We supply robot arms to builders of welding cells, who bolt them into their own machines. They need a six-axis arc welding robot arm that comes complete with its wire feed and torch.

1. Reach 1,446 mm from the base's axis to the wrist centre. Payload 6 kg at the tool flange, besides the torch.
2. The three main joints turn at 150°/s or more, the three at the wrist end at 350°/s or more. The arm swings at least 300° about its base.
3. It returns to a taught point within ±0.1 mm.
4. It carries its own feed for 0.8 to 1.2 mm wire, a 15 kg wire spool of 300 mm diameter, and an air-cooled 350 A torch.
5. No cable may catch on parts or clamps at the torch end. The torch cable must be replaceable without opening the arm.
6. With the forearm in its normal upright position, the last 400 mm up to the tool flange may be no wider than 200 mm, to pass between clamps.
7. At most 210 kg without wire, for our customers' hoists.
8. It stands on four M16 anchors at 280 × 260 mm. Power and welding supply come from the floor. It runs on 220 V and draws no more than 2 kW.
9. It works for years among spatter and grinding dust.
10. When power fails it holds its pose under full load. Each joint can then be released on its own, to free a trapped person.
11. We take 300 a year, at a works cost of €11,000 or less with feeder and torch.
12. The maker is a general machine shop. Tooling for the whole arm may cost €80,000, and two fitters build each one.

The designer's answer:

**What the numbers ask for**

The worst static case is the arm stretched out level with 6 kg at the flange. I estimate 20 kg for the lower arm, 31 kg at the elbow with the wire feeder, 10 kg for the forearm and 5 kg for wrist and torch. About the shoulder that gives 9.81 × (20 × 0.3 + 31 × 0.65 + 10 × 1.1 + 5 × 1.4 + 6 × 1.4), about 520 N m. This number steers most of the layout.

The links follow from the reach. The shoulder stands 170 mm ahead of the waist axis, the lower arm is 625 mm long, and the wrist centre lies 620 mm ahead of the elbow and 200 mm above it: 170 + 625 + √(620² + 200²) = 1,446 mm.

**Where the torch cable goes**

A solid wrist with the cable slung outside is cheaper, but that cable catches on clamps. So forearm, wrist and flange are hollow, and the 15 mm torch cable runs along axis 4. The feeder sits on a shelf behind the elbow. Its wire line is 108 mm above its foot, and an 8 mm shelf on a pad at 84 mm brings it exactly to axis 4.

The spool could ride there too. A full one in its case, above the feeder, adds 16.3 × 9.81 × (0.625 − 0.23) = 63 N m at the shoulder, where the drive gives 580 N m and about 60 is left. It goes on a 12 mm steel post on the turret instead.

**Driving the three main joints**

A motor in line with the waist would block the way of the cable loom. I use a hollow cycloidal reducer of 32.54 to 1 with the motor 100 mm behind it, on gears of 21 and 79 teeth: 122 to 1 in all. At 252°/s the 1 kW motor turns at 5,140 rpm of its 5,200. The drive gives 390 N m, 1,170 at peak. The reducer's own bearings carry the arm. At rest that is 520 + 72 × 9.81 × 0.17 = 640 N m against 1,764. Acceleration adds to it, which is still to be worked out.

The shoulder has 1.5 kW and 121 to 1. Its 580 N m covers the 520, so a balancing spring is not needed. At 175°/s the motor runs at 3,530 rpm of 3,600. The elbow needs 130 to 140 N m, since housing and feeder nearly balance about its axis. A 750 W motor on a 121 to 1 reducer gives 167.

Six M14 screws hold the lower arm to the shoulder reducer. At 65 kN each, friction carries 0.15 × 6 × 65,000 × 0.042 = 2,460 N m against a peak of 1,500. Hardened washers spread each screw's load to about 150 MPa on the aluminium.

**A wrist that stays narrow**

Wrist motors at the elbow would need nested shafts through the forearm, with bearings and gears at both ends and their backlash. I lay two 100 W motors across the forearm above the torch cable, which gives it its arch. Their belts run outside the two cheeks under flat covers. Each side measures 60 mm to the cheek, 1 to the gasket's squeezed face and 27 to the cover's top, so the forearm is 176 mm wide.

Roll has 400 W, a belt and a hollow strain-wave unit, 75 to 1 together, and gives 33 N m. Bend has 80 to 1 and gives 17 N m. The load on either is about 9.81 × (6 × 0.12 + 5 × 0.11) = 12 N m. Twist passes 30 to 1 and a bevel pair of 27 and 45 teeth. Its 6.4 N m lets the 6 kg sit 6.4 / (6 × 9.81) = 0.11 m off the flange's axis.

**Iron below the shoulder, aluminium above**

Base and turret weigh nothing on the shoulder drive, so they are iron: grey for the base, ductile for the turret, whose lug must survive a blow against the waist stop. The links beyond the shoulder are A356. The lower arm casting weighs about 12 kg. In iron with the same walls it would gain some 20 kg, add 20 × 9.81 × 0.3 = 59 N m and use up the shoulder's margin.

At 300 a year, pressure dies for parts this size would break the tooling limit, and welded boxes would cost fitters' time. The links are sand castings over cores, and the covers on elbow and forearm are sand castings too, with 1.5° of draft and 3 mm of stock on most machined faces (2 mm on the covers). The lower arm's beam is hollow with 8 mm walls, and its two core holes are plugged. Plates are laser-cut. Metal tubes, the tool flange and the torch adapter are turned.

Motors, reducers, gears, belts, bearings, feeder, spool case, sensor and torch are bought. Both wrist motors are alike, and one size of bearing, 60 × 78 × 10 mm, serves waist gear and wrist.

**Cables that twist**

The loom lies once round the inside of the base before it rises through the waist, so about 690 mm share the ±170°. It passes the shoulder in a free loop, follows the lower arm in a sleeve with the welding bundle, and enters the elbow through its side cover.

In the roll axis, the torch cable has a PTFE tube of 17 mm bore to itself. The four 5 mm wrist leads lie in the 6.5 mm ring round that tube. Two acetal guides about 230 mm apart hold them, and the leads twist in between. At 150° a lead needs √(230² + 33²) − 230 = 2.4 mm more length, so it is laid with 3 mm of slack.

**Stops and power failure**

Every motor has a brake. The shoulder's holds 12 × 121 = 1,450 N m and the elbow's 387. A board in the base gives each brake its own fused channel, so the cabinet can release one at a time.

After a mains failure the cabinet has no 24 V to do so. Each arm therefore needs a hand-held release box, which isn't in the model yet. It is to hang on its charger at the cell: a 24 V battery of 2 Ah, a hold-to-release button for each joint and a plug for the base's power socket. With the main switch off, it takes the place of the cabinet's plug. The 18 motor phases, six brake feeds and their common return use 25 of that socket's 26 contacts, so the box reaches each brake alone. All six brakes together take no more than 3 A, and even that the battery gives for over half an hour.

Shoulder and elbow stop on polyurethane blocks. The waist stops on a sleeved 25 mm pin that bends to take the energy of a full-speed overrun and is then replaced. It has a puller thread.

**Building and servicing it**

The base is bolted to an open stand, then come turret, waist motor, shoulder drive and lower arm. The elbow is built on the bench with its drives and roll belt, and is followed by forearm, wrist, wrist motors and belts. Wiring comes before the covers, feeder and torch last. Slotted motor plates tension the belts. Notches at each joint take a gauge key to restore zero. The encoder battery sits behind its own small hatch. Changing the roll belt means drawing back the torch cable and the wrist leads first, because they pass through the belt's loop.

**Check against the brief**

1. Reach: met, 1,446 mm. Payload: met, 6 kg besides the torch, with its centre at the flange, where the bend carries 12 N m of its 17. With the centre 70 mm ahead it carries 9.81 × (6 × 0.19 + 5 × 0.11) = 16.6, too close on estimated link masses until the wrist is weighed.
2. Speeds: met without the power cap of point 8, missed by the shoulder with it. The slowest main joint does 175°/s and the slowest wrist joint 400°/s. Swing: met, 340°.
3. Repeatability: to be tested. Bevel backlash of 0.03 mm at 33.75 mm radius becomes 0.04 mm at the contact tip, 46 mm off the axis.
4. Feed, spool and torch on board: met, for 0.8 to 1.2 mm wire, a 15 kg D300 spool and 350 A.
5. Cable change: met, the 15 mm torch cable draws out through its 17 mm tube with the covers on. Catching: to be tested. From the forearm on the cables run inside, but the forearm is open below for most of its length, and above near the wrist. There the torch cable may bow out at full bend, and spatter can reach it. Both openings need guards, clear of the wrist's swing, before release.
6. Width: met, 176 mm.
7. Mass: met, 183 kg by estimate.
8. Anchors at 280 × 260 mm, supply from the floor and 220 V: met. The 2 kW: open until the controller gets a cap, which slows the whole path before drives, brakes and control together draw more; the motors' ratings add up to 3.85 kW. Lifting the stretched arm at 150°/s takes 520 × 2.62 = 1,360 W at the shoulder and, with 80% left after the reducer, 1,700 W at its motor. At about 85% for motor and drive that draws the full 2,000 W, without the other axes, the control and the brakes, which take up to 3 × 24 = 72 W. So the capped shoulder misses 150°/s here: the cabinet needs capacitors for such lifts, or the buyers must grant more power, which they have yet to be asked. Before the first delivery a test must also show what the cap costs in cycle time and that each joint keeps its speed.
9. Spatter and dust: to be tested. Years of life: not shown, to be calculated for reducers, bearings, belts and twisting cables.
10. Holding: met, even the bend's brake holds 0.38 × 80 = 30 N m against 17. Single release: met from the cabinet while it has 24 V, missed after a mains failure until the release box is added. The arm must be slung before shoulder or elbow is let go, as both sink.
11. Works cost: not costed, quotes must be added up before release. Sand castings, flat plates and repeated bought parts serve it.
12. Tooling and labour: not costed, quotes for the patterns and the fitters' hours must be added up before release too. Patterns instead of dies serve the first, bench-built groups the second.

One more weakness: with the lower arm leaning back past 35°, the feeder can reach the waist motor. There the controller shortens the elbow's upward travel, so that axis 4 rises no more than 60° above level. The feeder then stays behind the elbow's axis. That axis is at least 625 × sin 35° − 170 = 188 mm behind the waist's, and the motor ends at 165.

design.py (build123d, millimetres) builds the pieces and their assembly, and ends with product, the parts list, where each made piece names the folder of its shop programs. Its other words: bodies: what moves as one, the first standing still; joins: how the copies of a body hold; joints: a tree, each at 0 in the pose drawn; couples: gears, screws, belts and cables; cables: drawn only; order: each copy with the way it comes from, and how far; show: about six seconds of the product at work; stands: false if it is held, hung or bolted down; mounted: what a wall, door or bench holds; yearly: how many are made in a year; spec: the ratings, loads, sizes and flows of such a product; drives: what moves each axis; tools: tool points with their payload; tolerances: datums, sizes and fits that matter, by piece. Part 1 of 6:

FILE: design.py
"""Six-axis hollow-wrist arc welding robot, 6 kg payload, 1,446 mm reach, with feeder, spool case and torch."""
import math
from bisect import bisect
from functools import cache
from itertools import accumulate
from typing import NamedTuple

from build123d import *


# ---------------------------------------------------------------- axes
SHOULDER_X, SHOULDER_Z = 170, 480  # axis 2 from axis 1 and from the floor
ARM_LENGTH = 625  # axis 2 to axis 3
ROLL_Z = 200  # axis 4 above axis 3
WRIST_X = 620  # axis 3 to the wrist centre, along axis 4
FLANGE_X = 120  # wrist centre to the tool flange
# Angles count from the L pose, forward and down positive.
POSE = {"waist": 0, "shoulder": -61.5, "elbow": 60.5, "roll": 0, "bend": 72, "twist": 0}
RANGE = {"waist": (-170, 170), "shoulder": (-90, 155), "elbow": (-90, 80), "roll": (-150, 150), "bend": (-90, 135), "twist": (-210, 210)}
# With the shoulder back past -35, the feeder can reach the waist motor: there the controller shortens the elbow's upward travel.
# It also keeps forearm and torch off turret and base. Each range is given for its axis alone
OVERRUN = 1  # degrees from a software limit to its buffer on axes 1 to 3; the wrist axes have software limits only

# ---------------------------------------------------------------- shop practice
STOCK = 3  # on cast faces that are machined
DRAFT = 1.5
BLEND = 4  # where two bodies of a casting meet
LEAD_IN, SEAL_LEAD_IN = 0.4, 1
EDGE_BREAK = 0.4  # at 45 degrees, on milled edges that a hand meets
O_RING_CORD, GROOVE_DEEP, GROOVE_WIDE = 2, 1.5, 3  # squeezed by a quarter, the groove filled to 70%
FIT, LARGE_FIT = 0.02, 0.06  # off the diameter of a pilot up to 100, and over
PRESS = 0.02  # on the diameter of a pin or tube that is pressed in
TIGHT = 0.01  # on the diameter of a bearing's journal (k6) and of a dowel (m6)
NOTCH = 6  # width of the zero notches
PITCH = {3: 0.5, 4: 0.7, 5: 0.8, 6: 1, 8: 1.25, 10: 1.5, 12: 1.75, 14: 2}
CLEAR = {3: 3.4, 4: 4.5, 5: 5.5, 6: 6.6, 8: 9, 10: 11, 12: 13.5, 14: 15.5, 16: 18}
CAP_HEAD = {3: (5.5, 2.5), 4: (7, 3), 5: (8.5, 4), 6: (10, 5), 8: (13, 6), 10: (16, 8), 12: (18, 10), 14: (21, 12)}  # ISO 4762: head, key
UP = (Align.CENTER, Align.CENTER, Align.MIN)
DOWN = (Align.CENTER, Align.CENTER, Align.MAX)
FACING = {"+Z": ((1, 0, 0), (0, 0, 1)), "-Z": ((1, 0, 0), (0, 0, -1)), "-Y": ((1, 0, 0), (0, -1, 0)),
          "+Y": ((1, 0, 0), (0, 1, 0)), "+X": ((0, 1, 0), (1, 0, 0)), "-X": ((0, -1, 0), (-1, 0, 0))}


# ---------------------------------------------------------------- sketch and feature helpers
def facing(way, x=0, y=0, z=0):
    return Plane((x, y, z), *FACING[way])


def polar(radius, angle, centre=(0, 0)):
    return centre[0] + radius * math.cos(math.radians(angle)), centre[1] + radius * math.sin(math.radians(angle))


def circle_of(diameter, count, start=0):
    return [polar(diameter / 2, start + 360 * k / count) for k in range(count)]


def four(width, height, x=0, y=0):
    return [(x + i * width / 2, y + j * height / 2) for i, j in ((-1, -1), (1, -1), (1, 1), (-1, 1))]


def oblong(width, height, radius, x=0, y=0):
    return [(*p, radius) for p in four(width - 2 * radius, height - 2 * radius, x, y)]


def flipped(points):
    """The same points or corners, seen from the other side."""
    return [(p[0], -p[1], *p[2:]) for p in reversed(points)]


def arcs_of(corners, inset=0):
    """Start, middle and end of each corner's arc. Corners are (x, y, radius) of their centres, anticlockwise; a hollow one has a negative radius."""
    normals = [math.degrees(math.atan2(b[1] - a[1], b[0] - a[0]) - math.acos((a[2] - b[2]) / math.dist(a[:2], b[:2])))
               for a, b in zip(corners, [*corners[1:], corners[0]])]
    arcs = []
    for k, (x, y, radius) in enumerate(corners):
        start = normals[k - 1]
        sweep = (normals[k] - start) % 360 - (360 if radius < 0 else 0)
        arcs.append([polar(radius - inset, start + share * sweep, (x, y)) for share in (0, 0.5, 1)])
    return arcs


def bow(radius, start=0, end=360, centre=(0, 0)):
    """A circle or a part of it, as three arcs."""
    return [[polar(radius, start + (end - start) * (k + share) / 3, centre) for share in (0, 0.5, 1)] for k in range(3)]


def all_round(corners, inset=0):
    arcs = arcs_of(corners, inset)
    return [arcs[-1][2:], *arcs]


def within(corners):
    return [stretch[::-1] for stretch in reversed(all_round(corners))]


def other_side(way):
    return [flipped(stretch) for stretch in reversed(way)]


def drawn_in(high):
    """What the draft takes off a wall at that height above its parting."""
    return high * math.tan(math.radians(DRAFT))


def outline(corners, inset=0, plane=Plane.XY):
    """A sketch of arcs joined by their tangents."""
    with BuildSketch(plane) as sketch:
        if len(corners) == 1:
            with Locations(corners[0][:2]):
                Circle(corners[0][2] - inset)
        else:
            arcs = arcs_of(corners, inset)
            with BuildLine():
                for k, arc in enumerate(arcs):
                    Line(arcs[k - 1][2], arc[0])
                    ThreePointArc(*arc)
            make_face()
    return sketch.sketch


def drafted(corners, plane, high, edge=0, inset=0):
    """An outline drawn up from a parting with draft, its top edge rounded."""
    with BuildPart() as pad:
        extrude(outline(corners, inset), high, taper=DRAFT)
        if edge:
            fillet(pad.faces().sort_by(Axis.Z)[-1].edges(), edge)
    return plane.location * pad.part


def two_sided(corners, half, edge=0, inset=0):
    """A side view (x, z) drawn out both ways from the parting at y = 0."""
    with BuildPart() as block:
        add(drafted(corners, Plane.XZ, half, edge, inset))
        mirror(about=Plane.XZ)
    return block.part


def revolved(profile, plane=Plane.XY):
    """Points (radius, height) or (radius, height, fillet) turned about a plane's normal."""
    with BuildPart() as solid:
        with BuildSketch(Plane.XZ) as half:
            with BuildLine():
                Polyline([p[:2] for p in profile], close=True)
            make_face()
            for point in profile:
                if len(point) == 3:
                    fillet(half.vertices().sort_by_distance((*point[:2], 0))[0], point[2])
        revolve(axis=Axis.Z)
    return plane.location * solid.part


def stepped(steps, bore=False):
    """The chamfered profile (radius, height) of steps (diameter, from, to) that follow one another upward. A step may end in a cone (depth, length)."""
    way, points = -1 if bore else 1, []
    for k, (d, low, high, *cone) in enumerate(steps):
        proud = [not 0 <= j < len(steps) or way * (d - steps[j][0]) > 3 * LEAD_IN for j in (k - 1, k + 1)]
        deep, long = cone[0] if cone else (LEAD_IN, LEAD_IN)
        points += [(d / 2 - way * LEAD_IN, low), (d / 2, low + LEAD_IN)] if proud[0] else [(d / 2, low)]
        points += [(d / 2, high - long), (d / 2 - way * deep, high)] if proud[1] else [(d / 2, high)]
    return points


def turned(outside, inside=()):
    hollow = stepped(inside, bore=True) if inside else [(0, outside[0][1]), (0, outside[-1][2])]
    return revolved(stepped(outside) + hollow[::-1])


class Flat(NamedTuple):
    """A milled face or pocket: all within the outline, from the plane up. open_d: a room in its middle that needs no cut."""
    name: str
    plane: Plane
    corners: list
    high: float = STOCK + 1
    open_d: float = 0

    def cut(self):
        extrude(outline(self.corners, plane=self.plane), self.high, dir=self.plane.z_dir, mode=Mode.SUBTRACT)


class Bore(NamedTuple):
    """A round seat below the plane. open_d: the hole that is there before; fit: H7, with a lead-in."""
    name: str
    plane: Plane
    d: float
    depth: float
    open_d: float = 0
    fit: bool = False
    lead: float = LEAD_IN

    def cut(self):
        r = self.d / 2
        mouth = [(r, -self.lead), (r + self.lead, 0)] if self.fit else [(r, 0)]
        add(revolved([(0, -self.depth), (r, -self.depth), *mouth, (0, 0)], self.plane), mode=Mode.SUBTRACT)


class Groove(NamedTuple):
    """The groove in a face for an O-ring of that bore."""
    name: str
    plane: Plane
    bore: float

    @property
    def radius(self):
        return (self.bore + O_RING_CORD) / 2

    def place(self):
        return self.plane.location * Pos(0, 0, -GROOVE_DEEP / 2)

    def cut(self):
        add(revolved(four(GROOVE_WIDE, GROOVE_DEEP, self.radius, -GROOVE_DEEP / 2), self.plane), mode=Mode.SUBTRACT)


class Break(NamedTuple):
    """A chamfer along the edge of a milled face. way: arcs [start, middle, end] and single [points], joined by lines, with the metal to the left.
    lean: degrees about the plane's x and y, where the edge lies in a sloping skin; over: how far it runs out past the edge."""
    name: str
    plane: Plane
    way: list
    size: float = EDGE_BREAK
    lean: tuple = (0, 0)
    over: float = EDGE_BREAK / 2

    @property
    def skin(self):
        return Plane(self.plane.location * Rot(*self.lean, 0))

    def cut(self):
        with BuildLine(self.skin, mode=Mode.PRIVATE) as edge:
            for before, stretch in zip([self.way[0][:1], *self.way], self.way):
                if math.dist(before[-1], stretch[0]) > TIGHT:
                    Line(before[-1], stretch[0])
                if len(stretch) == 3:
                    ThreePointArc(*stretch)
        first, over = edge.line.edges()[0], self.over
        with BuildSketch(Plane(first @ 0, self.skin.z_dir.cross(first % 0), first % 0), mode=Mode.PRIVATE) as wedge:
            Polygon((-over, -self.size - over), (self.size + over, over), (-over, over), align=None)
        sweep(wedge.sketch, Wire(edge.line.edges()), transition=Transition.RIGHT, mode=Mode.SUBTRACT)


def zero_notch(plane, radius, angle, deep=NOTCH):
    """A slot that opens outward. In the L pose a gauge key lies in the notches of both links, and the axis is zeroed."""
    return Flat("zero notch", plane.offset(-deep), [(*polar(r, angle), NOTCH / 2) for r in (radius, radius + 14)], deep)


class Holes(NamedTuple):
    """Drilled holes below the plane; tapped if thread gives a depth. seat: diameter and height of a spot face or counterbore above the plane."""
    name: str
    plane: Plane
    points: list
    d: float
    depth: float
    thread: float = 0
    seat: tuple = ()
    fine: float = 0
    point: float = 140
    reamed: bool = False

    @property
    def pitch(self):
        return self.fine or PITCH[self.d]

    @property
    def drill(self):
        return round(self.d - self.pitch + 0.01, 1) if self.thread else self.d

    def places(self, lift=0):
        return [self.plane.location * Pos(*p, lift) for p in self.points]

    def cut(self):
        r = self.drill / 2
        profile = [(0, -self.depth - r / math.tan(math.radians(self.point / 2))), (r, -self.depth)]
        profile += [(r, -self.thread), (self.d / 2, -self.thread), (self.d / 2, 0)] if self.thread else [(r, 0)]
        profile += [(self.seat[0] / 2, 0), (self.seat[0] / 2, self.seat[1]), (0, self.seat[1])] if self.seat else [(0, 0)]
        hole = revolved(profile)
        with Locations(self.places()):
            add(hole, mode=Mode.SUBTRACT)


def mouths(holes, high=0, **more):
    """Breaks round holes; round their seats, in a skin that lies so high above their plane."""
    d = holes.seat[0] if holes.seat and high else holes.d
    return [Break(holes.name, holes.plane.offset(high), bow(d / 2, 360, 0, point), **more) for point in holes.points]


def machine(cuts):
    """Takes the listed faces, bores and holes out of the part that is being built."""
    for feature in cuts:
        feature.cut()


def section(x, y0, y1, z0, z1, fullness, mid):
    """A rounded section across X; both halves lean in from the parting at height mid."""
    y, half, edges = (y0 + y1) / 2, (y1 - y0) / 2, []
    turns = [k * math.pi / 400 for k in range(401)]
    rise = [abs(math.sin(t)) ** (2 / fullness) if 0 < k < 400 else 0 for k, t in enumerate(turns)]
    for high in (z1 - mid, z0 - mid):
        lean = math.tan(math.radians(DRAFT)) * abs(high)
        fine = [Vector(x, y + (half - lean * r) * math.copysign(abs(math.cos(t)) ** (2 / fullness), math.cos(t)), mid + high * r) for t, r in zip(turns, rise)]
        run = [0, *accumulate((b - a).length for a, b in zip(fine, fine[1:]))]
        spots = [(bisect(run, run[-1] * k / 16) - 1, run[-1] * k / 16) for k in range(1, 16)]
        points = [fine[0], *(fine[i] + (fine[i + 1] - fine[i]) * ((s - run[i]) / (run[i + 1] - run[i])) for i, s in spots), fine[-1]]
        ways = [Vector(0, -lean, way * high).normalized() * (run[-1] / 16) for way in (1, -1)]
        edges.append(Edge.make_spline(points, ways, parameters=list(range(17)), scale=False))
    return Wire(edges)


def lofted(rows, mid, wall=0, count=16):
    """A smooth beam along X through rows (x, y0, y1, z0, z1, fullness); with wall, the room inside it."""
    steps = [b[0] - a[0] for a, b in zip(rows, rows[1:])]
    rates = [[(v - u) / h for u, v in zip(a, b)] for a, b, h in zip(rows, rows[1:], steps)]
    slopes = [rates[0], *([2 * p * q / (p + q) if p * q > 0 else 0 for p, q in zip(a, b)] for a, b in zip(rates, rates[1:])), rates[-1]]
    sections = []
    for i in range(count):
        x = rows[0][0] + i * sum(steps) / (count - 1)
        k = min(bisect([row[0] for row in rows], x), len(steps)) - 1
        t, h = (x - rows[k][0]) / steps[k], steps[k]
        _, y0, y1, z0, z1, fullness = [(1 + 2 * t) * (1 - t) ** 2 * a + t * (1 - t) ** 2 * h * p + t * t * (3 - 2 * t) * b + t * t * (t - 1) * h * q
                                       for a, b, p, q in zip(rows[k], rows[k + 1], slopes[k], slopes[k + 1])]
        sections.append(section(x, y0 + wall, y1 - wall, z0 + wall, z1 - wall, fullness, mid))
    return Solid.make_loft(sections)


# ---------------------------------------------------------------- sizes of the bought drives
class Servo(NamedTuple):
    flange: float
    flange_high: float
    pilot: float
    pilot_high: float
    circle: float
    screw: int
    body: float  # with the brake
    encoder: float
    shaft: float
    shaft_long: float  # ordered to length
    key: tuple  # from the flange, and length
    plugs: tuple  # threads of the power and the encoder plug
    grams: int
    rating: str

    @property
    def holes(self):
        return circle_of(self.circle, 4, 45)


WAIST_SERVO = Servo(130, 12, 110, 4, 145, 8, 150, 36, 22, 45, (10.5, 32), (23, 12), 7200, "1 kW 220 V 5 A, 4 N m, 5200 rpm, with 24 V brake 8 N m")
SHOULDER_SERVO = Servo(130, 12, 110, 4, 145, 8, 165, 36, 22, 45, (10.5, 32), (23, 12), 8600, "1.5 kW 220 V 7 A, 6 N m, 3600 rpm, with 24 V brake 12 N m")
ELBOW_SERVO = Servo(80, 8, 70, 3, 90, 6, 122, 26, 19, 35, (10.5, 22), (17, 12), 3100, "750 W 220 V 4 A, 2.4 N m, 5200 rpm, with 24 V brake 3.2 N m")
ROLL_SERVO = Servo(60, 7, 50, 3, 70, 5, 108, 20, 14, 28, (6, 16), (12, 8), 1750, "400 W 220 V 2.8 A, 1.27 N m, 6000 rpm, with 24 V brake 1.3 N m")
WRIST_SERVO = Servo(40, 6, 30, 2.5, 46, 4, 78, 18, 8, 22, (6.5, 14), (12, 8), 600, "100 W 220 V 1.1 A, 0.32 N m, 6000 rpm, with 24 V brake 0.38 N m")
SHAFT_COLLAR = 8  # flange face to the shoulder of a shaft that carries a gear
# By shaft: side of its DIN 6885 key, depth in the shaft and in the hub. Servos of 100 W and their pulleys are sold with a key of 3 on the shaft of 8.
KEYS = {8: (3, 1.8, 1.4), 14: (5, 3, 2.3), 19: (6, 3.5, 2.8), 22: (6, 3.5, 2.8)}
SHAFT_FLAT = 0.5


class Cycloid(NamedTuple):
    flange: float
    flange_high: float
    pilot: float
    pilot_long: float
    circle: float
    screw: int
    carrier: float
    carrier_high: float
    carrier_screw: int
    carrier_holes: tuple
    grease: tuple
    hub: float
    seal: float
    motor_gap: float  # seat of the case to the motor's flange
    dowel: tuple  # diameter, length
    dowel_at: tuple

    @property
    def holes(self):
        return circle_of(self.circle, 16, 360 / 32)


def two_threes(radius, middle, step):
    return tuple(polar(radius, middle + side + k * step) for side in (0, 180) for k in (-1, 0, 1))


SHOULDER_RV = Cycloid(184, 20, 150, 15, 168, 8, 130, 50, 14, two_threes(42, 90, 40), polar(34, 180), 35, 52, 84, (10, 30), polar(52, 155))
ELBOW_RV = Cycloid(145, 18, 118, 15, 132, 6, 100, 45, 10, two_threes(34, 55, 36), polar(28, 145), 30, 47, 44, (8, 20), polar(40, 116))
PILOT_DEEP = 4  # of a carrier in its link

# hollow waist reducer, in heights above the floor
WAIST_CARRIER_D, WAIST_CARRIER_Z, WAIST_CARRIER_HOLES = 150, 157, circle_of(116, 9)
WAIST_CASE_D, WAIST_FLANGE_D, WAIST_FLANGE_HIGH, WAIST_SEAT_Z, WAIST_CASE_HOLES = 182, 222, 20, 205, circle_of(202, 8, 22.5)
WAIST_SLEEVE_D, WAIST_SLEEVE_Z, WAIST_SLEEVE_HOLES = 114, 237, circle_of(102, 6)  # a driver passes the centre gear's bearing
WAIST_MODULE, PINION_TEETH, CENTRE_TEETH, WAIST_GEAR_Z = 2, 21, 79, 234
WAIST_MOTOR_X, WAIST_MOTOR_Z = -WAIST_MODULE * (PINION_TEETH + CENTRE_TEETH) / 2, 280

# hollow strain wave unit 32 of the roll
ROLL_FLANGE_D, ROLL_FLANGE_HIGH, ROLL_BODY_D, ROLL_BODY_DEEP, ROLL_BORE = 147, 11, 115, 32.5, 36
ROLL_OUTPUT_D, ROLL_OUTPUT_HIGH, ROLL_INPUT_D, ROLL_INPUT_DEEP = 97, 25, 54, 39.5
ROLL_CASE_HOLES, ROLL_OUTPUT_HOLES, ROLL_INPUT_HOLES = circle_of(132, 12, 15), circle_of(72, 12, 15), circle_of(45, 6)

# flat strain wave units 17 of the bend and 14 of the twist
BEND_FLANGE_D, BEND_FLANGE_HIGH, BEND_BODY_D, BEND_OUTPUT_D = 79, 5, 64, 48
BEND_CASE_HOLES, BEND_OUTPUT_HOLES = circle_of(72, 8, 22.5), circle_of(30, 6, 30)
TWIST_BODY_D, TWIST_BODY_LONG, TWIST_PILOT_D = 60, 22, 45
TWIST_CASE_HOLES, TWIST_OUTPUT_HOLES = circle_of(52, 6, 30), circle_of(20, 6)
BEVEL_MODULE, BEVEL_TEETH, BEVEL_FACE, BEVEL_BACK = 1.5, (27, 45), 7, 39
RATIO = {"waist": 32.54, "shoulder": 121, "elbow": 121, "roll": 50, "bend": 80, "twist": 30}


class Belt(NamedTuple):
    pitch: float
    teeth: int
    motor_teeth: int
    driven_teeth: int
    land: float  # inside the pitch line
    back: float
    groove: float
    groove_deep: float
    wide: float = 9

    def radius(self, teeth):
        return teeth * self.pitch / (2 * math.pi)

    @property
    def span(self):
        free = self.pitch * (self.teeth - (self.motor_teeth + self.driven_teeth) / 2)
        return (free + math.sqrt(free ** 2 - 8 * self.radius(self.driven_teeth - self.motor_teeth) ** 2)) / 4


ROLL_BELT = Belt(5, 56, 20, 30, 0.57, 1.1, 3.2, 2.2)  # HTD 280-5M
BEND_BELT = Belt(3, 220, 30, 30, 0.38, 0.8, 1.9, 1.3)  # HTD 660-3M
TWIST_BELT = Belt(3, 170, 30, 30, 0.38, 0.8, 1.9, 1.3)  # HTD 510-3M
PULLEY_HUB, PULLEY_RIM, PULLEY_FACE = 5, 1, 10
# A key drives each pulley. One set screw bears on the key and one on the shaft; they only take up the play and keep the pulley in its place.
PULLEY_SCREW, PULLEY_TAPS = (3, 4), [facing(way, z=3).location for way in ("+X", "+Y")]
BELT_MIDDLE = PULLEY_HUB + PULLEY_RIM + PULLEY_FACE / 2

SLIM_BEARING, ROLL_BEARING, TUBE_BEARING = (60, 78, 10), (50, 65, 7), (35, 47, 7)  # bore, outside, width
GASKET, GASKET_FREE = 1, 1.5  # foam; steel spacers round the screws set the squeeze
KEEPER_REACH = 4  # from a bearing's rim to the screws whose washers keep it in
CENTRE = [(0, 0)]
CLAMP_HOLE = oblong(32, 32, 3)  # cored square in the turret, whose corners take the mill's screws; it is bored away


class Stop(NamedTuple):
    """Two polyurethane blocks on the lower arm, back to back against a cast shoulder. Each meets the flat face of a lug."""
    joint: str
    radius: float
    middle: float  # angle of the shoulder on the arm
    spread: float  # from there to the middle of a block
    seat: float  # from the robot's middle plane
    wide: float
    long: float  # the way it is pressed
    high: float

    def block(self, side, turn=0):
        """The middle of a block, with the arm turned so far; y points at its lug."""
        return Rot(0, 0, turn + self.middle + side * self.spread) * Pos(self.radius, 0) * Rot(0, 0, 90 - 90 * side)

    def corners(self, side, turn, ahead, inner, outer):
        """The inner and outer corner of a face that lies ahead of a block's middle, anticlockwise as for a lug's striking face."""
        spots = [self.block(side, turn) * Pos(side * (r - self.radius), ahead) for r in (inner + BLEND, outer - BLEND)]
        return [(spot.position.X, spot.position.Y, BLEND) for spot in spots[::side]]


# At full speed and load the shoulder brings 290 J to a block and the elbow 105 J; either is pressed to about half its length.
SHOULDER_STOP, ELBOW_STOP = Stop("shoulder", 125, 2, 17, 115, 40, 50, 18), Stop("elbow", 103, 173, 14.5, 84, 28, 32, 20)
BUFFER_SCREW, BUFFER_SEAT, LUG_GAP = 9, 6, 3.5  # screw from a block's back, its head above the sole; lug to the blocks' seat


def grease_port(name, plane, depth, points=CENTRE, seat=8):
    return Holes(name, plane, points, 10, depth, 10, (18, seat), 1)  # M10 x 1 for a screw plug


def gland_port(plane):
    return Holes("cable gland", plane, CENTRE, 25, 20, 16, (36, 4), 1.5)  # M25 x 1.5


# ---------------------------------------------------------------- base
ANCHORS = four(280, 260, 30)
EAR_R, FOOT_HIGH = 48, 24
FOOT = [(*ANCHORS[0], EAR_R), (30, -351, -200), (*ANCHORS[1], EAR_R), (390, 0, -200), (*ANCHORS[2], EAR_R), (30, 351, -200), (*ANCHORS[3], EAR_R)]
DRUM_TOP, DECK_TOP, DECK_UNDER = 186, WAIST_CARRIER_Z + PILOT_DEEP, 135
BOX_REAR, BOX_HALF, BOX_TOP, BOX_MIDDLE, BOX_CORNER = -250, 104, 165, 86, 12
BOX_FACE = facing("-X", BOX_REAR, 0, BOX_MIDDLE)
BOX_WINDOW = oblong(140, 112, 12)
HATCH_FACE = facing("-Y", -186, -99, 93)
HATCH, HATCH_SEAT, HATCH_WINDOW = oblong(88, 68, 6), oblong(92, 72, 8), oblong(60, 44, 9)
TUBE_SEAT_Z, TUBE_D, TUBE_FLANGE_D = 148, 50, 76
# The waist's stop pin takes an overrun at full speed and load, 870 J, by bending 45 degrees at about 45 kN; it is then renewed.
WAIST_STOP_R, STOP_PIN_D, STOP_PIN_DEEP, STOP_SEAT_Z = 160, 25, 40, BOX_TOP + 3
WAIST_STOP, STOP_SLEEVE = (-WAIST_STOP_R, 0), (STOP_PIN_D, 33, 40)
STOP_PAD_R, STOP_PAD_HIGH = 25, 8
DRUM_R, DRAIN_X, DRAIN_Z = 130, -10, 149
FLOOR_COVER_D, FLOOR_COVER_Z = 286, 6.5

WAIST_CARRIER_BOLTS = Holes("carrier bolts", facing("-Z", z=DECK_UNDER), WAIST_CARRIER_HOLES, CLEAR[10], DECK_TOP + STOCK + 2 - DECK_UNDER)
FOOT_PINS = Holes("tooling holes", facing("+Z", z=FOOT_HIGH), four(216, 274, 30), 7, FOOT_HIGH + 2)
FOOT_PIN_SINKS = FOOT_PINS._replace(plane=facing("-Z"), d=13, depth=6, point=118)
FLOOR_TAPS = Holes("floor cover", facing("-Z", z=FLOOR_COVER_Z), circle_of(FLOOR_COVER_D - 9, 4, 45), 4, 12, 9)
TUBE_TAPS = Holes("cable tube", facing("+Z", z=TUBE_SEAT_Z), circle_of(64, 4, 45), 4, 9.5, 7.5)  # blind: the deck is the floor of the grease sump
STOP_SEAT = facing("+Z", *WAIST_STOP, STOP_SEAT_Z)
WAIST_DRAIN = grease_port("waist grease drain", facing("+Y", DRAIN_X, DRUM_R, DRAIN_Z), 92)
WAIST_CARRIER_GROOVE = Groove("carrier seal", facing("+Z", z=WAIST_CARRIER_Z), 90)
BASE_LOOM_TAP = Holes("loom clamp", WAIST_CARRIER_BOLTS.plane, [polar(60, 140)], 8, 14, 12)
BASE_EARTH_TAP = Holes("earth screw", WAIST_CARRIER_BOLTS.plane, [polar(63, 220)], 4, 12, 9)
BOX_TAPS = Holes("connector plate", BOX_FACE, [*four(162, 124), (-81, 0), (81, 0)], 5, 17, 14)
HATCH_TAPS = Holes("battery hatch", HATCH_FACE, four(74, 54), 4, 16, 13)
ANCHOR_HOLES = Holes("M16 anchors", facing("-Z"), ANCHORS, CLEAR[16], FOOT_HIGH + 1)
ANCHOR_SEATS = Holes("anchor seats", facing("+Z", z=FOOT_HIGH + 2), ANCHORS, 38, 4, point=180)
ANCHOR_RIMS = [Break(ANCHOR_SEATS.name, facing("+Z", z=FOOT_HIGH), bow(ANCHOR_SEATS.d / 2, *reach, anchor))  # the rear ones as far as box and drum leave room
               for anchor, reach in zip(ANCHORS, ((15, -210), (360, 0), (360, 0), (210, -15)))]
# The connector face cuts through the box's drafted corners; higher up its edge is blunt.
BOX_FACE_SIDE = [(BOX_HALF - BOX_CORNER + math.sqrt((BOX_CORNER - drawn_in(STOCK + z)) ** 2 - (2 * STOCK) ** 2), z - BOX_MIDDLE) for z in (-1, 35, 70)]
SOLE_REAR, SOLE_HALF = ANCHORS[0][0] - EAR_R + drawn_in(STOCK), BOX_HALF - drawn_in(STOCK)
SOLE_EDGES = [Break("foot", facing("-Z"), [[(SOLE_REAR, -SOLE_HALF - BLEND)], *arcs_of(FOOT, drawn_in(STOCK)), [(SOLE_REAR, SOLE_HALF + BLEND)]]),
              Break("box", facing("-Z"), [[(SOLE_REAR - BLEND, SOLE_HALF)], [(BOX_REAR, SOLE_HALF)], [(BOX_REAR, -SOLE_HALF)], [(SOLE_REAR - BLEND, -SOLE_HALF)]]),
              Break("floor cover recess", facing("-Z"), bow(FLOOR_COVER_D / 2 + 1, 360, 0))]
BASE_CUTS = [
    Flat("sole", facing("-Z"), oblong(500, 380, 50, -20), open_d=250),
    Flat("bolt face under the deck", facing("-Z", z=DECK_UNDER), [(0, 0, 72)], open_d=40),
    Bore("floor cover recess", facing("-Z"), FLOOR_COVER_D + 2, FLOOR_COVER_Z, 260),
    FLOOR_TAPS, BASE_LOOM_TAP, BASE_EARTH_TAP, WAIST_CARRIER_BOLTS, ANCHOR_HOLES,
    *SOLE_EDGES, *mouths(ANCHOR_HOLES), *mouths(FOOT_PIN_SINKS),
    Flat("stop pin seat", STOP_SEAT, [(0, 0, 27)], DRUM_TOP + 2 * STOCK - STOP_SEAT_Z),
    Bore("stop pin", STOP_SEAT, STOP_PIN_D, STOP_PIN_DEEP, 0, True),
    Flat("rim", facing("+Z", z=DRUM_TOP), [(0, 0, DRUM_R + 12)], open_d=226),
    zero_notch(facing("+Z", z=DRUM_TOP), DRUM_R - 4, 90),
    Flat("deck", facing("+Z", z=DECK_TOP), [(0, 0, 96)], open_d=40),
    Bore("carrier pilot", facing("+Z", z=DECK_TOP), WAIST_CARRIER_D, PILOT_DEEP, 40, True),
    Bore("tube flange recess", facing("+Z", z=WAIST_CARRIER_Z), TUBE_FLANGE_D + 8, WAIST_CARRIER_Z - TUBE_SEAT_Z, 40),
    Bore("tube seal", facing("+Z", z=TUBE_SEAT_Z), TUBE_D + 2 * GROOVE_WIDE, GROOVE_DEEP, 40),
    Bore("tube pilot", facing("+Z", z=TUBE_SEAT_Z - GROOVE_DEEP), TUBE_D, TUBE_SEAT_Z - DECK_UNDER, 40, True),
    ANCHOR_SEATS, *ANCHOR_RIMS, *mouths(ANCHOR_SEATS._replace(name=ANCHOR_HOLES.name, d=ANCHOR_HOLES.d), -ANCHOR_SEATS.depth),
    WAIST_CARRIER_GROOVE, TUBE_TAPS, Holes("vent under the stop pin", STOP_SEAT.offset(-STOP_PIN_DEEP), CENTRE, 9, 14),
    Break("rim", facing("+Z", z=DRUM_TOP), bow(DRUM_R + 0.2, 90, 450)), Break("stop pin seat", STOP_SEAT, bow(STOP_PAD_R - drawn_in(STOP_PAD_HIGH), 50, 310)),
    Flat("connector face", BOX_FACE, oblong(230, 196, 12), 8, 100),
    BOX_TAPS, *[Break("connector face", BOX_FACE, [[(way * x, y) for x, y in BOX_FACE_SIDE[::way]]], over=1.5) for way in (1, -1)],
    Flat("hatch seat", HATCH_FACE, HATCH_SEAT, 5),
    Break("hatch seat", HATCH_FACE.offset(BOX_HALF - drawn_in(STOCK + HATCH_FACE.origin.Z) + HATCH_FACE.origin.Y), within(HATCH_SEAT), lean=(-DRAFT, 0)),
    Flat("hatch window", HATCH_FACE.offset(-12), HATCH_WINDOW, 12),
    HATCH_TAPS, WAIST_DRAIN, *mouths(WAIST_DRAIN, 2.4, size=0.7, lean=(4, -4)),
]


@cache
def base_skin():
    sole = Plane.XY.offset(-STOCK)
    with BuildPart() as skin:
        add(drafted(FOOT, sole, FOOT_HIGH + STOCK, 5))
        add(revolved([(0, 10), (146, 10), (145, FOOT_HIGH - 1), (141, 32, 12), (DRUM_R, DRUM_TOP + STOCK), (119, DRUM_TOP + STOCK),
                      (117, DECK_TOP + STOCK, 5), (0, DECK_TOP + STOCK)]))
        add(drafted(oblong(200, 2 * BOX_HALF, BOX_CORNER, BOX_REAR + 94), sole, BOX_TOP + STOCK, 5))
        fillet(skin.edges(Select.NEW), BLEND)
        add(drafted([(0, 0, STOP_PAD_R)], STOP_SEAT.offset(-STOP_PAD_HIGH), STOP_PAD_HIGH + STOCK))
        for x, y in ANCHORS[1:3]:  # a rib to each front ear
            rib = Plane.XY.rotated((0, 0, math.degrees(math.atan2(y, x))))
            loft([outline([(130, 0, 9), (182, 0, 9)], plane=rib.offset(FOOT_HIGH - 2)), outline([(122, 0, 5), (125, 0, 5)], plane=rib.offset(150))])
    return skin.part


@cache
def base_room():
    with BuildPart() as room:
        add(revolved([(0, -30), (129, -30), (133, -STOCK), (123, DECK_UNDER + 8, 10), (84, DECK_UNDER + 8, 5), (76, DECK_UNDER - STOCK),
                      (22, DECK_UNDER - STOCK), (22, DECK_TOP), (20, DRUM_TOP), (0, DRUM_TOP)]))
        extrude(outline(oblong(178, 146, 5, 0, -3), plane=BOX_FACE.offset(-11)), -100)
        extrude(outline(oblong(178, 130, 5, 0, -11), plane=BOX_FACE.offset(-100)), -75)
        extrude(outline(BOX_WINDOW, plane=BOX_FACE.offset(-12)), 24)
        for boss, under in (([(*WAIST_STOP, 27)], STOP_PIN_DEEP + 10), ([(*WAIST_STOP, 22), (-DRUM_R, 0, 22)], 32),  # boss and ribs of the stop pin
                            (oblong(12, 2 * BOX_HALF, 3, *WAIST_STOP), 36)):
            extrude(outline(boss, plane=Plane.XY.offset(STOP_SEAT_Z - under)), under, mode=Mode.SUBTRACT)
        extrude(outline([(DRAIN_X, y, 10) for y in (80, 140)], plane=Plane.XY.offset(DRAIN_Z - 11)), 20, mode=Mode.SUBTRACT)  # rib round the drain
    return room.part


def make_base():
    with BuildPart() as base:
        add(base_skin())
        add(base_room(), mode=Mode.SUBTRACT)
        machine([FOOT_PINS, *mouths(FOOT_PINS), FOOT_PIN_SINKS, *BASE_CUTS])
    return base.part


# ---------------------------------------------------------------- turret
SKIRT_R, SKIRT_Z, WEB_HALF, WEB_WALL, BAY_FLOOR = 134, 190, 94, 10, 268
BARREL_R, BARREL_FAR, SHOULDER_SEAT_Y, SHOULDER_WALL_Y = 101, 98, -100, -38
TURRET_FRONT = [(-320, 225, 45), (68, 252, 45), (SHOULDER_X - 3, SHOULDER_Z - 2, 90), (-320, 560, 45)]
TURRET_BACK = [(-177, 278, 6), (-177, 268, 6), (-82, 208, 6), (300, 208, 6), (300, 600, 6), (150, 548, 20), (40, 492, 14), (-170, 296, -12)]
WAIST_LUG_HALF = polar(WAIST_STOP_R, RANGE["waist"][1] + OVERRUN)[1] - STOP_SLEEVE[1] / 2
WAIST_LUG_SIDE = [(WAIST_STOP_R + 30, WAIST_LUG_HALF - 4, 4), (WAIST_STOP_R - 8, WAIST_LUG_HALF + 20, -20), (SKIRT_R - 14, 30, 4)]
WAIST_LUG_EDGE = [[(WAIST_STOP_R + 14.7, WAIST_LUG_HALF)], arcs_of(WAIST_LUG_SIDE)[1]]
LIFT_X, LIFT_Y, LIFT_Z, LIFT_BOSS_R = 25, 67, 464, 14
SHOULDER_SEAT = facing("-Y", SHOULDER_X, SHOULDER_SEAT_Y, SHOULDER_Z)
SHOULDER_MOTOR_SEAT = facing("+Y", SHOULDER_X, SHOULDER_SEAT_Y + SHOULDER_RV.motor_gap, SHOULDER_Z)
WAIST_MOTOR_SEAT = facing("+Z", WAIST_MOTOR_X, 0, WAIST_MOTOR_Z)
CONDUIT_SEAT = facing("-Y", 20, -WEB_HALF - 2, 312)
POST_SEAT = facing("+Y", -112, WEB_HALF + 3, 278)
CONDUIT_PAD_R, CONDUIT_PAD_HIGH, POST_PAD, POST_PAD_HIGH = 44, 6, oblong(92, 60, 12), 8
GEAR_ROOM_Z, WAIST_BEARING_Z = 257, 267
SEAL_DEEP = 18  # motor flange to the floor of an input seal's seat
SHOULDER_NOTCH, ELBOW_NOTCH = -135, 90  # angles of the zero notches on the lower arm

WAIST_CASE_TAPS = Holes("waist reducer", facing("-Z", z=WAIST_SEAT_Z), WAIST_CASE_HOLES, 10, 21, 18)
WAIST_MOTOR_TAPS = Holes("waist motor", WAIST_MOTOR_SEAT, WAIST_SERVO.holes, 8, 18, 15)
WAIST_MOTOR_GROOVE = Groove("waist motor seal", WAIST_MOTOR_SEAT, 118)
TURRET_LOOM_TAP = Holes("loom clamp", facing("+Y", 0, WEB_HALF, 301), CENTRE, 8, 16, 13)
SHOULDER_CASE_TAPS = Holes("shoulder reducer", SHOULDER_SEAT, SHOULDER_RV.holes, 8, 21, 17)
SHOULDER_MOTOR_TAPS = Holes("shoulder motor", SHOULDER_MOTOR_SEAT, SHOULDER_SERVO.holes, 8, 18, 15)
CONDUIT_TAPS = Holes("conduit plate", CONDUIT_SEAT, circle_of(66, 4, 45), 4, 10, 8)
POST_TAPS = Holes("spool post", POST_SEAT, [(-32, 0), (32, 16), (32, -16)], 8, 20, 16)
TURRET_GLAND = gland_port(facing("+Y", 10, WEB_HALF - 2, 355))
WAIST_GREASE = grease_port("waist grease ports", facing("+Y", 0, 118, 238), 50, [(-24, 0), (24, 0)], 14)
SHOULDER_VENT = grease_port("shoulder vent", facing("+X", SHOULDER_X + BARREL_R - 4, -58, SHOULDER_Z), 18)
# Lifted by three M12 swivel rings, with the lower arm upright and the elbow right down; the rings come off before it runs
LIFT_TAPS = [Holes("lifting rings", facing("+Z", LIFT_X, 0, LIFT_Z), [(0, -LIFT_Y), (0, LIFT_Y)], 12, 27, 23, (30, STOCK + 1)),
             Holes("lifting ring", facing("+X", SHOULDER_X + BARREL_R - 3, -27, SHOULDER_Z), CENTRE, 12, 27, 23, (30, STOCK + 1))]
TURRET_CUTS = [
    Flat("waist motor pad", WAIST_MOTOR_SEAT, oblong(144, 136, 14)),
    Bore("waist motor pilot", WAIST_MOTOR_SEAT, WAIST_SERVO.pilot, 5, 0, True),
    Bore("pinion room", WAIST_MOTOR_SEAT.offset(-5), 50, 52),
    WAIST_MOTOR_GROOVE, WAIST_MOTOR_TAPS, LIFT_TAPS[0], *mouths(LIFT_TAPS[0]),
    *[Break("lifting boss", LIFT_TAPS[0].plane, bow(LIFT_BOSS_R, start, start + 180, point)) for point, start in zip(LIFT_TAPS[0].points, (0, 180))],
    Flat("skirt", facing("-Z", z=SKIRT_Z), [(0, 0, WAIST_STOP_R + 20)], 7, 216),
    zero_notch(facing("-Z", z=SKIRT_Z), DRUM_R - 4, -90),
    Bore("reducer seat", facing("-Z", z=SKIRT_Z), WAIST_FLANGE_D + 4, WAIST_SEAT_Z - SKIRT_Z, 170),
    Bore("reducer pilot", facing("-Z", z=WAIST_SEAT_Z), WAIST_CASE_D, 23, 160, True, SEAL_LEAD_IN),
    Bore("gear room", facing("-Z", z=WAIST_SEAT_Z + 23), 170, GEAR_ROOM_Z - WAIST_SEAT_Z - 23, 30),
    Bore("centre gear bearing", facing("-Z", z=GEAR_ROOM_Z), SLIM_BEARING[1], WAIST_BEARING_Z - GEAR_ROOM_Z, 30, True),
    Bore("tube seal", facing("-Z", z=WAIST_BEARING_Z), 72, 9, 30, True),
    Bore("tube passage", facing("-Z", z=WAIST_BEARING_Z + 9), TUBE_D + 4, 9, 30),
    WAIST_CASE_TAPS,
    Break("skirt", facing("-Z", z=SKIRT_Z), bow(SKIRT_R, 10, 350)), Break("stop lug", facing("-Z", z=SKIRT_Z), other_side(WAIST_LUG_EDGE) + WAIST_LUG_EDGE),
    Flat("shoulder seat", SHOULDER_SEAT, [(0, 0, BARREL_R + 3)], open_d=140),
    Bore("shoulder reducer pilot", SHOULDER_SEAT, SHOULDER_RV.pilot, SHOULDER_RV.pilot_long + 2, 140, True, SEAL_LEAD_IN),
    zero_notch(SHOULDER_SEAT, SHOULDER_RV.flange / 2 + 2, SHOULDER_NOTCH + 90),
    Flat("conduit pad", CONDUIT_SEAT, [(0, 0, 46)]),
    Bore("harness hole", CONDUIT_SEAT, 40, 14),
    SHOULDER_CASE_TAPS, CONDUIT_TAPS,
    Break("shoulder seat", SHOULDER_SEAT, bow(BARREL_R - 2.4)), Break("conduit pad", CONDUIT_SEAT, bow(CONDUIT_PAD_R - drawn_in(CONDUIT_PAD_HIGH))),
    Flat("shoulder motor seat", SHOULDER_MOTOR_SEAT, [(0, 0, 86.5)], 6),
    Bore("shoulder motor pilot", SHOULDER_MOTOR_SEAT, SHOULDER_SERVO.pilot, 5, 0, True),
    Bore("input seal", SHOULDER_MOTOR_SEAT.offset(-5), SHOULDER_RV.seal, SEAL_DEEP - 5, 0, True),
    Bore("input passage", SHOULDER_MOTOR_SEAT.offset(-SEAL_DEEP), SHOULDER_RV.hub + 7, 6),
    Flat("post pad", POST_SEAT, oblong(104, 72, 14)), Break("post pad", POST_SEAT, all_round(POST_PAD, drawn_in(POST_PAD_HIGH))),
    SHOULDER_MOTOR_TAPS, POST_TAPS, TURRET_LOOM_TAP, TURRET_GLAND, WAIST_GREASE, SHOULDER_VENT, LIFT_TAPS[1],
    *mouths(SHOULDER_VENT, STOCK, size=1.2), *mouths(LIFT_TAPS[1], STOCK, size=2), *mouths(LIFT_TAPS[1]),
]


@cache
def turret_skin():
    axis, stop, (back, forward) = facing("-Y", SHOULDER_X, 0, SHOULDER_Z), SHOULDER_STOP, RANGE["shoulder"]
    face = (stop.long / 2 + BLEND, BARREL_R + 7, stop.radius + stop.wide / 2)
    shoulder_lug = [*stop.corners(1, 90 - back + OVERRUN, *face), *stop.corners(-1, 90 - forward - OVERRUN, *face), (0, 0, -face[1])]
    with BuildPart() as waist_lug:
        add(two_sided(oblong(70, 37, 4, WAIST_STOP_R - 20, SKIRT_Z + 15.5), 40))
        extrude(outline(WAIST_LUG_SIDE + flipped(WAIST_LUG_SIDE)), BAY_FLOOR, mode=Mode.INTERSECT)
    with BuildPart() as skin:
        add(two_sided(TURRET_FRONT, WEB_HALF, 38))
        add(two_sided(TURRET_BACK, WEB_HALF + 5), mode=Mode.INTERSECT)
        add(revolved([(0, SKIRT_Z - 10), (SKIRT_R, SKIRT_Z - 2), (SKIRT_R, 232, 16), (104, 254, 20), (0, 260)]))
        fillet(skin.edges(Select.NEW).filter_by_position(Axis.X, -85, SKIRT_R), 2 * BLEND)
        add(revolved([(0, STOCK - SHOULDER_SEAT_Y), (BARREL_R - 2.5, STOCK - SHOULDER_SEAT_Y), (BARREL_R, 0), (BARREL_R - 4, -BARREL_FAR, 3), (0, -BARREL_FAR)], axis))
        add(drafted([(0, 0, CONDUIT_PAD_R)], CONDUIT_SEAT.offset(-CONDUIT_PAD_HIGH), CONDUIT_PAD_HIGH + STOCK))
        add(drafted(POST_PAD, POST_SEAT.offset(-POST_PAD_HIGH), POST_PAD_HIGH + STOCK))
        add(drafted([(-100, 250, 4), (-30, 250, 4)], Plane.XZ.offset(WEB_HALF - 4), 9, 2))  # ledge above the skirt
        add(waist_lug.part)
        add(drafted(shoulder_lug, axis.offset(60), stop.seat - LUG_GAP - 60, 2, -1))
    return skin.part


@cache
def turret_rooms():
    axis, seat, motor = facing("-Y", SHOULDER_X, 0, SHOULDER_Z), -SHOULDER_SEAT_Y, -SHOULDER_MOTOR_SEAT.origin.Y - STOCK
    with BuildPart() as bay:
        add(two_sided(TURRET_FRONT, WEB_HALF - WEB_WALL, 28, WEB_WALL))
        add(two_sided([(-215, BAY_FLOOR + 6, 6), (290, BAY_FLOOR + 6, 6), (290, 600, 6), (40, 600, 6), (-215, 320, 6)], WEB_HALF), mode=Mode.INTERSECT)
        add(revolved([(0, seat + STOCK), (BARREL_R - 2.5, seat + STOCK), (BARREL_R, 0), (BARREL_R - 4, -BARREL_FAR), (0, -BARREL_FAR)], axis), mode=Mode.SUBTRACT)
        for pad in (oblong(138, 133, 14, WAIST_MOTOR_X), [(0, 0, 50)]):
            add(drafted(pad, Plane.XY.offset(BAY_FLOOR - 2), WAIST_MOTOR_Z + STOCK - BAY_FLOOR + 2), mode=Mode.SUBTRACT)
        for x, y in LIFT_TAPS[0].points:
            extrude(outline([(x, y, LIFT_BOSS_R), (x, 1.5 * y, LIFT_BOSS_R)], plane=LIFT_TAPS[0].plane.offset(STOCK)), -38, mode=Mode.SUBTRACT)
        add(revolved([(0, SKIRT_Z - 45), (110, SKIRT_Z - 35), (110, WAIST_SEAT_Z - STOCK, 3), (88, WAIST_SEAT_Z - STOCK), (88, 225), (82, 225),
                      (82, GEAR_ROOM_Z - STOCK, 3), (0, GEAR_ROOM_Z - STOCK)]))
        extrude(outline(CLAMP_HOLE, plane=Plane.XY.offset(GEAR_ROOM_Z - 5)), 40)
    grease_room = revolved([(0, -SHOULDER_WALL_Y), (86, -SHOULDER_WALL_Y, 8), (86, seat - 26, 8), (72, seat - 24), (72, seat + STOCK), (69, seat + 45), (0, seat + 45)], axis)
    hood = revolved([(0, motor), (87, motor, 3), (90, -BARREL_FAR), (87, -BARREL_FAR - 50), (0, -BARREL_FAR - 50)], axis)
    return [bay.part, grease_room, hood]


def make_turret():
    with BuildPart() as turret:
        add(turret_skin())
        add(turret_rooms(), mode=Mode.SUBTRACT)
        machine(TURRET_CUTS)
    return turret.part


# ---------------------------------------------------------------- lower arm: x from axis 2 to axis 3, y toward its back, z out from the robot's middle plane
ARM_ROWS = [(0, -84, 88, 114, 188, 5), (60, -82, 97, 114, 191, 5), (120, -70, 102, 114, 190, 5), (190, -55, 103, 108, 185, 5), (320, -42, 99, 94, 175, 5),
            (450, -48, 93, 87, 165, 5), (520, -58, 89, 85, 160, 5), (570, -66, 82, 85, 157, 5), (ARM_LENGTH, -68, 72, 85, 153, 5)]
ARM_PARTING, ARM_WALL = 135, 8
SHOULDER_HUB_R, SHOULDER_HUB_IN, SHOULDER_HUB_OUT, SHOULDER_RECESS_Z = 102, 104, 200, 180
ELBOW_HUB_R, ELBOW_HUB_IN, ELBOW_HUB_OUT, ELBOW_RECESS_Z, ELBOW_SEAT_Y = 84, 74, 162, 138, -70
SHOULDER_RECESS = [(0, 0, 70), (52, -8, 26)]
ELBOW_RECESS = [(0, 0, 54), (-84, -8, 12)]
SHOULDER_CARRIER_Z, ELBOW_CARRIER_Z = SHOULDER_RV.carrier_high - SHOULDER_SEAT_Y, ELBOW_RV.carrier_high - ELBOW_SEAT_Y
CORE_HOLES = [facing("-Z", 215, 25, 102), facing("-Z", 430, 23, 85)]
CORE_HOLE_D, CORE_RIM_R, CORE_RIM_HIGH = 50, 33, 13

HUB_CENTRES = (0, ARM_LENGTH)
SHOULDER_BOLTS = Holes("shoulder carrier", facing("+Z", z=SHOULDER_CARRIER_Z + 20), SHOULDER_RV.carrier_holes, CLEAR[14], 25)
ELBOW_BOLTS = Holes("elbow carrier", facing("+Z", ARM_LENGTH, 0, ELBOW_CARRIER_Z + 15), ELBOW_RV.carrier_holes, CLEAR[10], 20)

WASHER_POCKETS = [Flat("washer pocket", bolts.plane, [(*p, radius) for p in bolts.points[k:k + 3]], high)
                  for bolts, radius, high in ((SHOULDER_BOLTS, 15, 11), (ELBOW_BOLTS, 11, 9)) for k in (0, 3)]
POCKET_EDGES = [Break(pocket.name, pocket.plane.offset(pocket.high - 1), within(pocket.corners)) for pocket in WASHER_POCKETS]
CARRIER_FACES = [facing("-Z", x, 0, z) for x, z in zip(HUB_CENTRES, (SHOULDER_CARRIER_Z, ELBOW_CARRIER_Z))]
CARRIER_DOWELS = [Holes("carrier dowel", face, flipped([unit.dowel_at]), unit.dowel[0], unit.dowel[1] / 2 + 3, reamed=True)
                  for face, unit in zip(CARRIER_FACES, (SHOULDER_RV, ELBOW_RV))]
BOLT_GROOVES = [[Groove("bolt seal", Plane(face.location * Pos(*p)), bore) for p in flipped(unit.carrier_holes)]
                for face, unit, bore in zip(CARRIER_FACES, (SHOULDER_RV, ELBOW_RV), (20, 14))]
ARM_TOOLING = [Holes("tooling screws", face.offset(STOCK), flipped(points), 15, 7, point=118)
               for face, points in zip(CARRIER_FACES, (SHOULDER_BOLTS.points[1::3], [ELBOW_RV.grease]))]
ARM_GREASE = [grease_port("shoulder grease port", facing("+Z", z=SHOULDER_RECESS_Z - 1), 34, [SHOULDER_RV.grease], 2),
              grease_port("elbow grease port", facing("+Z", ARM_LENGTH, 0, ELBOW_RECESS_Z - 1), 27, [ELBOW_RV.grease], 2)]
CLAMP_TAPS = [Holes("harness clamp", facing("+Z", x, y, z), CENTRE, 8, 16, 13, (18, 12)) for x, y, z in ((100, 42, 189), (530, 32, 158))]
SPARE_TAPS = Holes("a hose clip", facing("+Z", 374, 68, 168.5), [(-8, 0), (8, 0)], 5, 11, 8, (10, 4))
ARM_GROOVES = [Groove("shoulder carrier seal", CARRIER_FACES[0], 120), Groove("elbow carrier seal", CARRIER_FACES[1], 93)]
STOP_HUBS = {stop: facing("+Z", x, 0, stop.seat) for x, stop in zip(HUB_CENTRES, (SHOULDER_STOP, ELBOW_STOP))}
BUFFER_SEATS = {stop: [Flat(f"{stop.joint} buffer seat", Plane(hub.location * stop.block(side) * Rot(0, 180, 0)), oblong(stop.wide + 4, stop.long + 6, 6.5, 0, 3), stop.high + 1)
                       for side in (-1, 1)] for stop, hub in STOP_HUBS.items()}
BUFFER_PAD_HIGH, BUFFER_PAD_INSET = 7, 2
BUFFER_EDGES = [Break("buffer shoulder", seat.plane.offset(stop.high), [[(way * stop.wide / 2, -stop.long / 2)] for way in (0.7, -0.7)])
                for stop, pair in BUFFER_SEATS.items() for seat in pair]
BUFFER_EDGES += [Break("buffer pad", seat.plane, [[(x, y + r - BUFFER_PAD_INSET - drawn_in(BUFFER_PAD_HIGH))] for x, y, r in seat.corners[2:]])
                 for seat in (BUFFER_SEATS[SHOULDER_STOP][0], *BUFFER_SEATS[ELBOW_STOP])]  # the fourth pad ends flush with the beam
BUFFER_TAPS = [Holes(f"{stop.joint} buffer", seat.plane, [(0, BUFFER_SCREW - stop.long / 2)], 6, 16, 13) for stop, pair in BUFFER_SEATS.items() for seat in pair]


def hub_cuts(stop, x, radius, rim, unit, carrier, notch):
    """The stepped room in which a reducer's case turns, and the pilot of its carrier."""
    name, heads = stop.joint, carrier - unit.carrier_high + unit.flange_high + unit.screw + 3
    return [Flat(f"{name} rim", facing("-Z", x, 0, rim), [(0, 0, radius + 2)], rim - stop.seat + stop.high + STOCK, unit.flange - 6),
            Bore(f"{name} flange room", facing("-Z", x, 0, rim), unit.flange + 4, heads - rim, unit.pilot - 6),
            Bore(f"{name} case room", facing("-Z", x, 0, heads), unit.pilot + 4, carrier - PILOT_DEEP - heads, unit.carrier - 16),
            Bore(f"{name} carrier pilot", facing("-Z", x, 0, carrier - PILOT_DEEP), unit.carrier, PILOT_DEEP, 0, True),
            zero_notch(facing("-Z", x, 0, rim), unit.flange / 2 - 1, -notch), *BUFFER_SEATS[stop]]


ARM_CUTS = [
    *hub_cuts(SHOULDER_STOP, 0, SHOULDER_HUB_R, SHOULDER_HUB_IN, SHOULDER_RV, SHOULDER_CARRIER_Z, SHOULDER_NOTCH),
    *hub_cuts(ELBOW_STOP, ARM_LENGTH, ELBOW_HUB_R, ELBOW_HUB_IN, ELBOW_RV, ELBOW_CARRIER_Z, ELBOW_NOTCH),
    *[Flat("core hole rim", plane, [(0, 0, 36)], open_d=40) for plane in CORE_HOLES],
    *[Bore("core hole", plane, CORE_HOLE_D, 18, 40) for plane in CORE_HOLES],
    Break("shoulder rim", facing("-Z", z=SHOULDER_HUB_IN), bow(SHOULDER_HUB_R - 1.4, 7, 349)),
    Break("elbow rim", facing("-Z", ARM_LENGTH, 0, ELBOW_HUB_IN), bow(ELBOW_HUB_R - 1.4, -162, 176)),
    *[Break("core hole rim", plane, bow(CORE_RIM_R - drawn_in(CORE_RIM_HIGH), flush, 360 - flush)) for plane, flush in zip(CORE_HOLES, (60, 0))],
    *BUFFER_EDGES,
    *ARM_GROOVES, *BOLT_GROOVES[0], *BOLT_GROOVES[1], *CARRIER_DOWELS, *BUFFER_TAPS, *WASHER_POCKETS, SHOULDER_BOLTS, ELBOW_BOLTS, *ARM_GREASE, *CLAMP_TAPS, SPARE_TAPS,
    *POCKET_EDGES, *mouths(ARM_GREASE[0], 1), *mouths(ARM_GREASE[1], 1),
]


@cache
def lower_arm_skin():
    hubs = ((0, SHOULDER_HUB_R, SHOULDER_HUB_IN, SHOULDER_HUB_OUT, SHOULDER_RECESS, SHOULDER_RECESS_Z, 11),
            (ARM_LENGTH, ELBOW_HUB_R, ELBOW_HUB_IN, ELBOW_HUB_OUT, ELBOW_RECESS, ELBOW_RECESS_Z, 3))
    with BuildPart() as skin:
        add(lofted(ARM_ROWS, ARM_PARTING))
        for x, radius, inner, outer, recess, floor, taper in hubs:
            axis = Plane((x, 0, 0), (x - ARM_LENGTH / 2, 0, 0), (0, 0, 1))
            add(revolved([(0, inner - STOCK), (radius - 1.5, inner - STOCK), (radius, ARM_PARTING), (radius - taper, outer, 9), (0, outer)], axis))
            fillet(skin.edges(Select.NEW), 3 * BLEND)
            add(drafted(flipped(recess), facing("-Z", x, 0, outer + 1), outer + 1 - floor, 6, -4), mode=Mode.SUBTRACT)
        for plane in CORE_HOLES:
            add(drafted([(0, 0, CORE_RIM_R)], plane.offset(-CORE_RIM_HIGH), CORE_RIM_HIGH + STOCK))
        for stop, hub in STOP_HUBS.items():  # pads under the buffers and shoulders behind them
            add([drafted(seat.corners, seat.plane.offset(-BUFFER_PAD_HIGH), BUFFER_PAD_HIGH + STOCK, inset=BUFFER_PAD_INSET) for seat in BUFFER_SEATS[stop]])
            face = (STOCK - BLEND - stop.long / 2, stop.radius - stop.wide / 2 - 10, stop.radius + stop.wide / 2)
            corners = stop.corners(-1, 0, *face)[::-1] + stop.corners(1, 0, *face)[::-1]
            add(drafted(flipped(corners), facing("-Z", hub.origin.X, 0, stop.seat + 3), stop.high + 3, 2))
    return skin.part
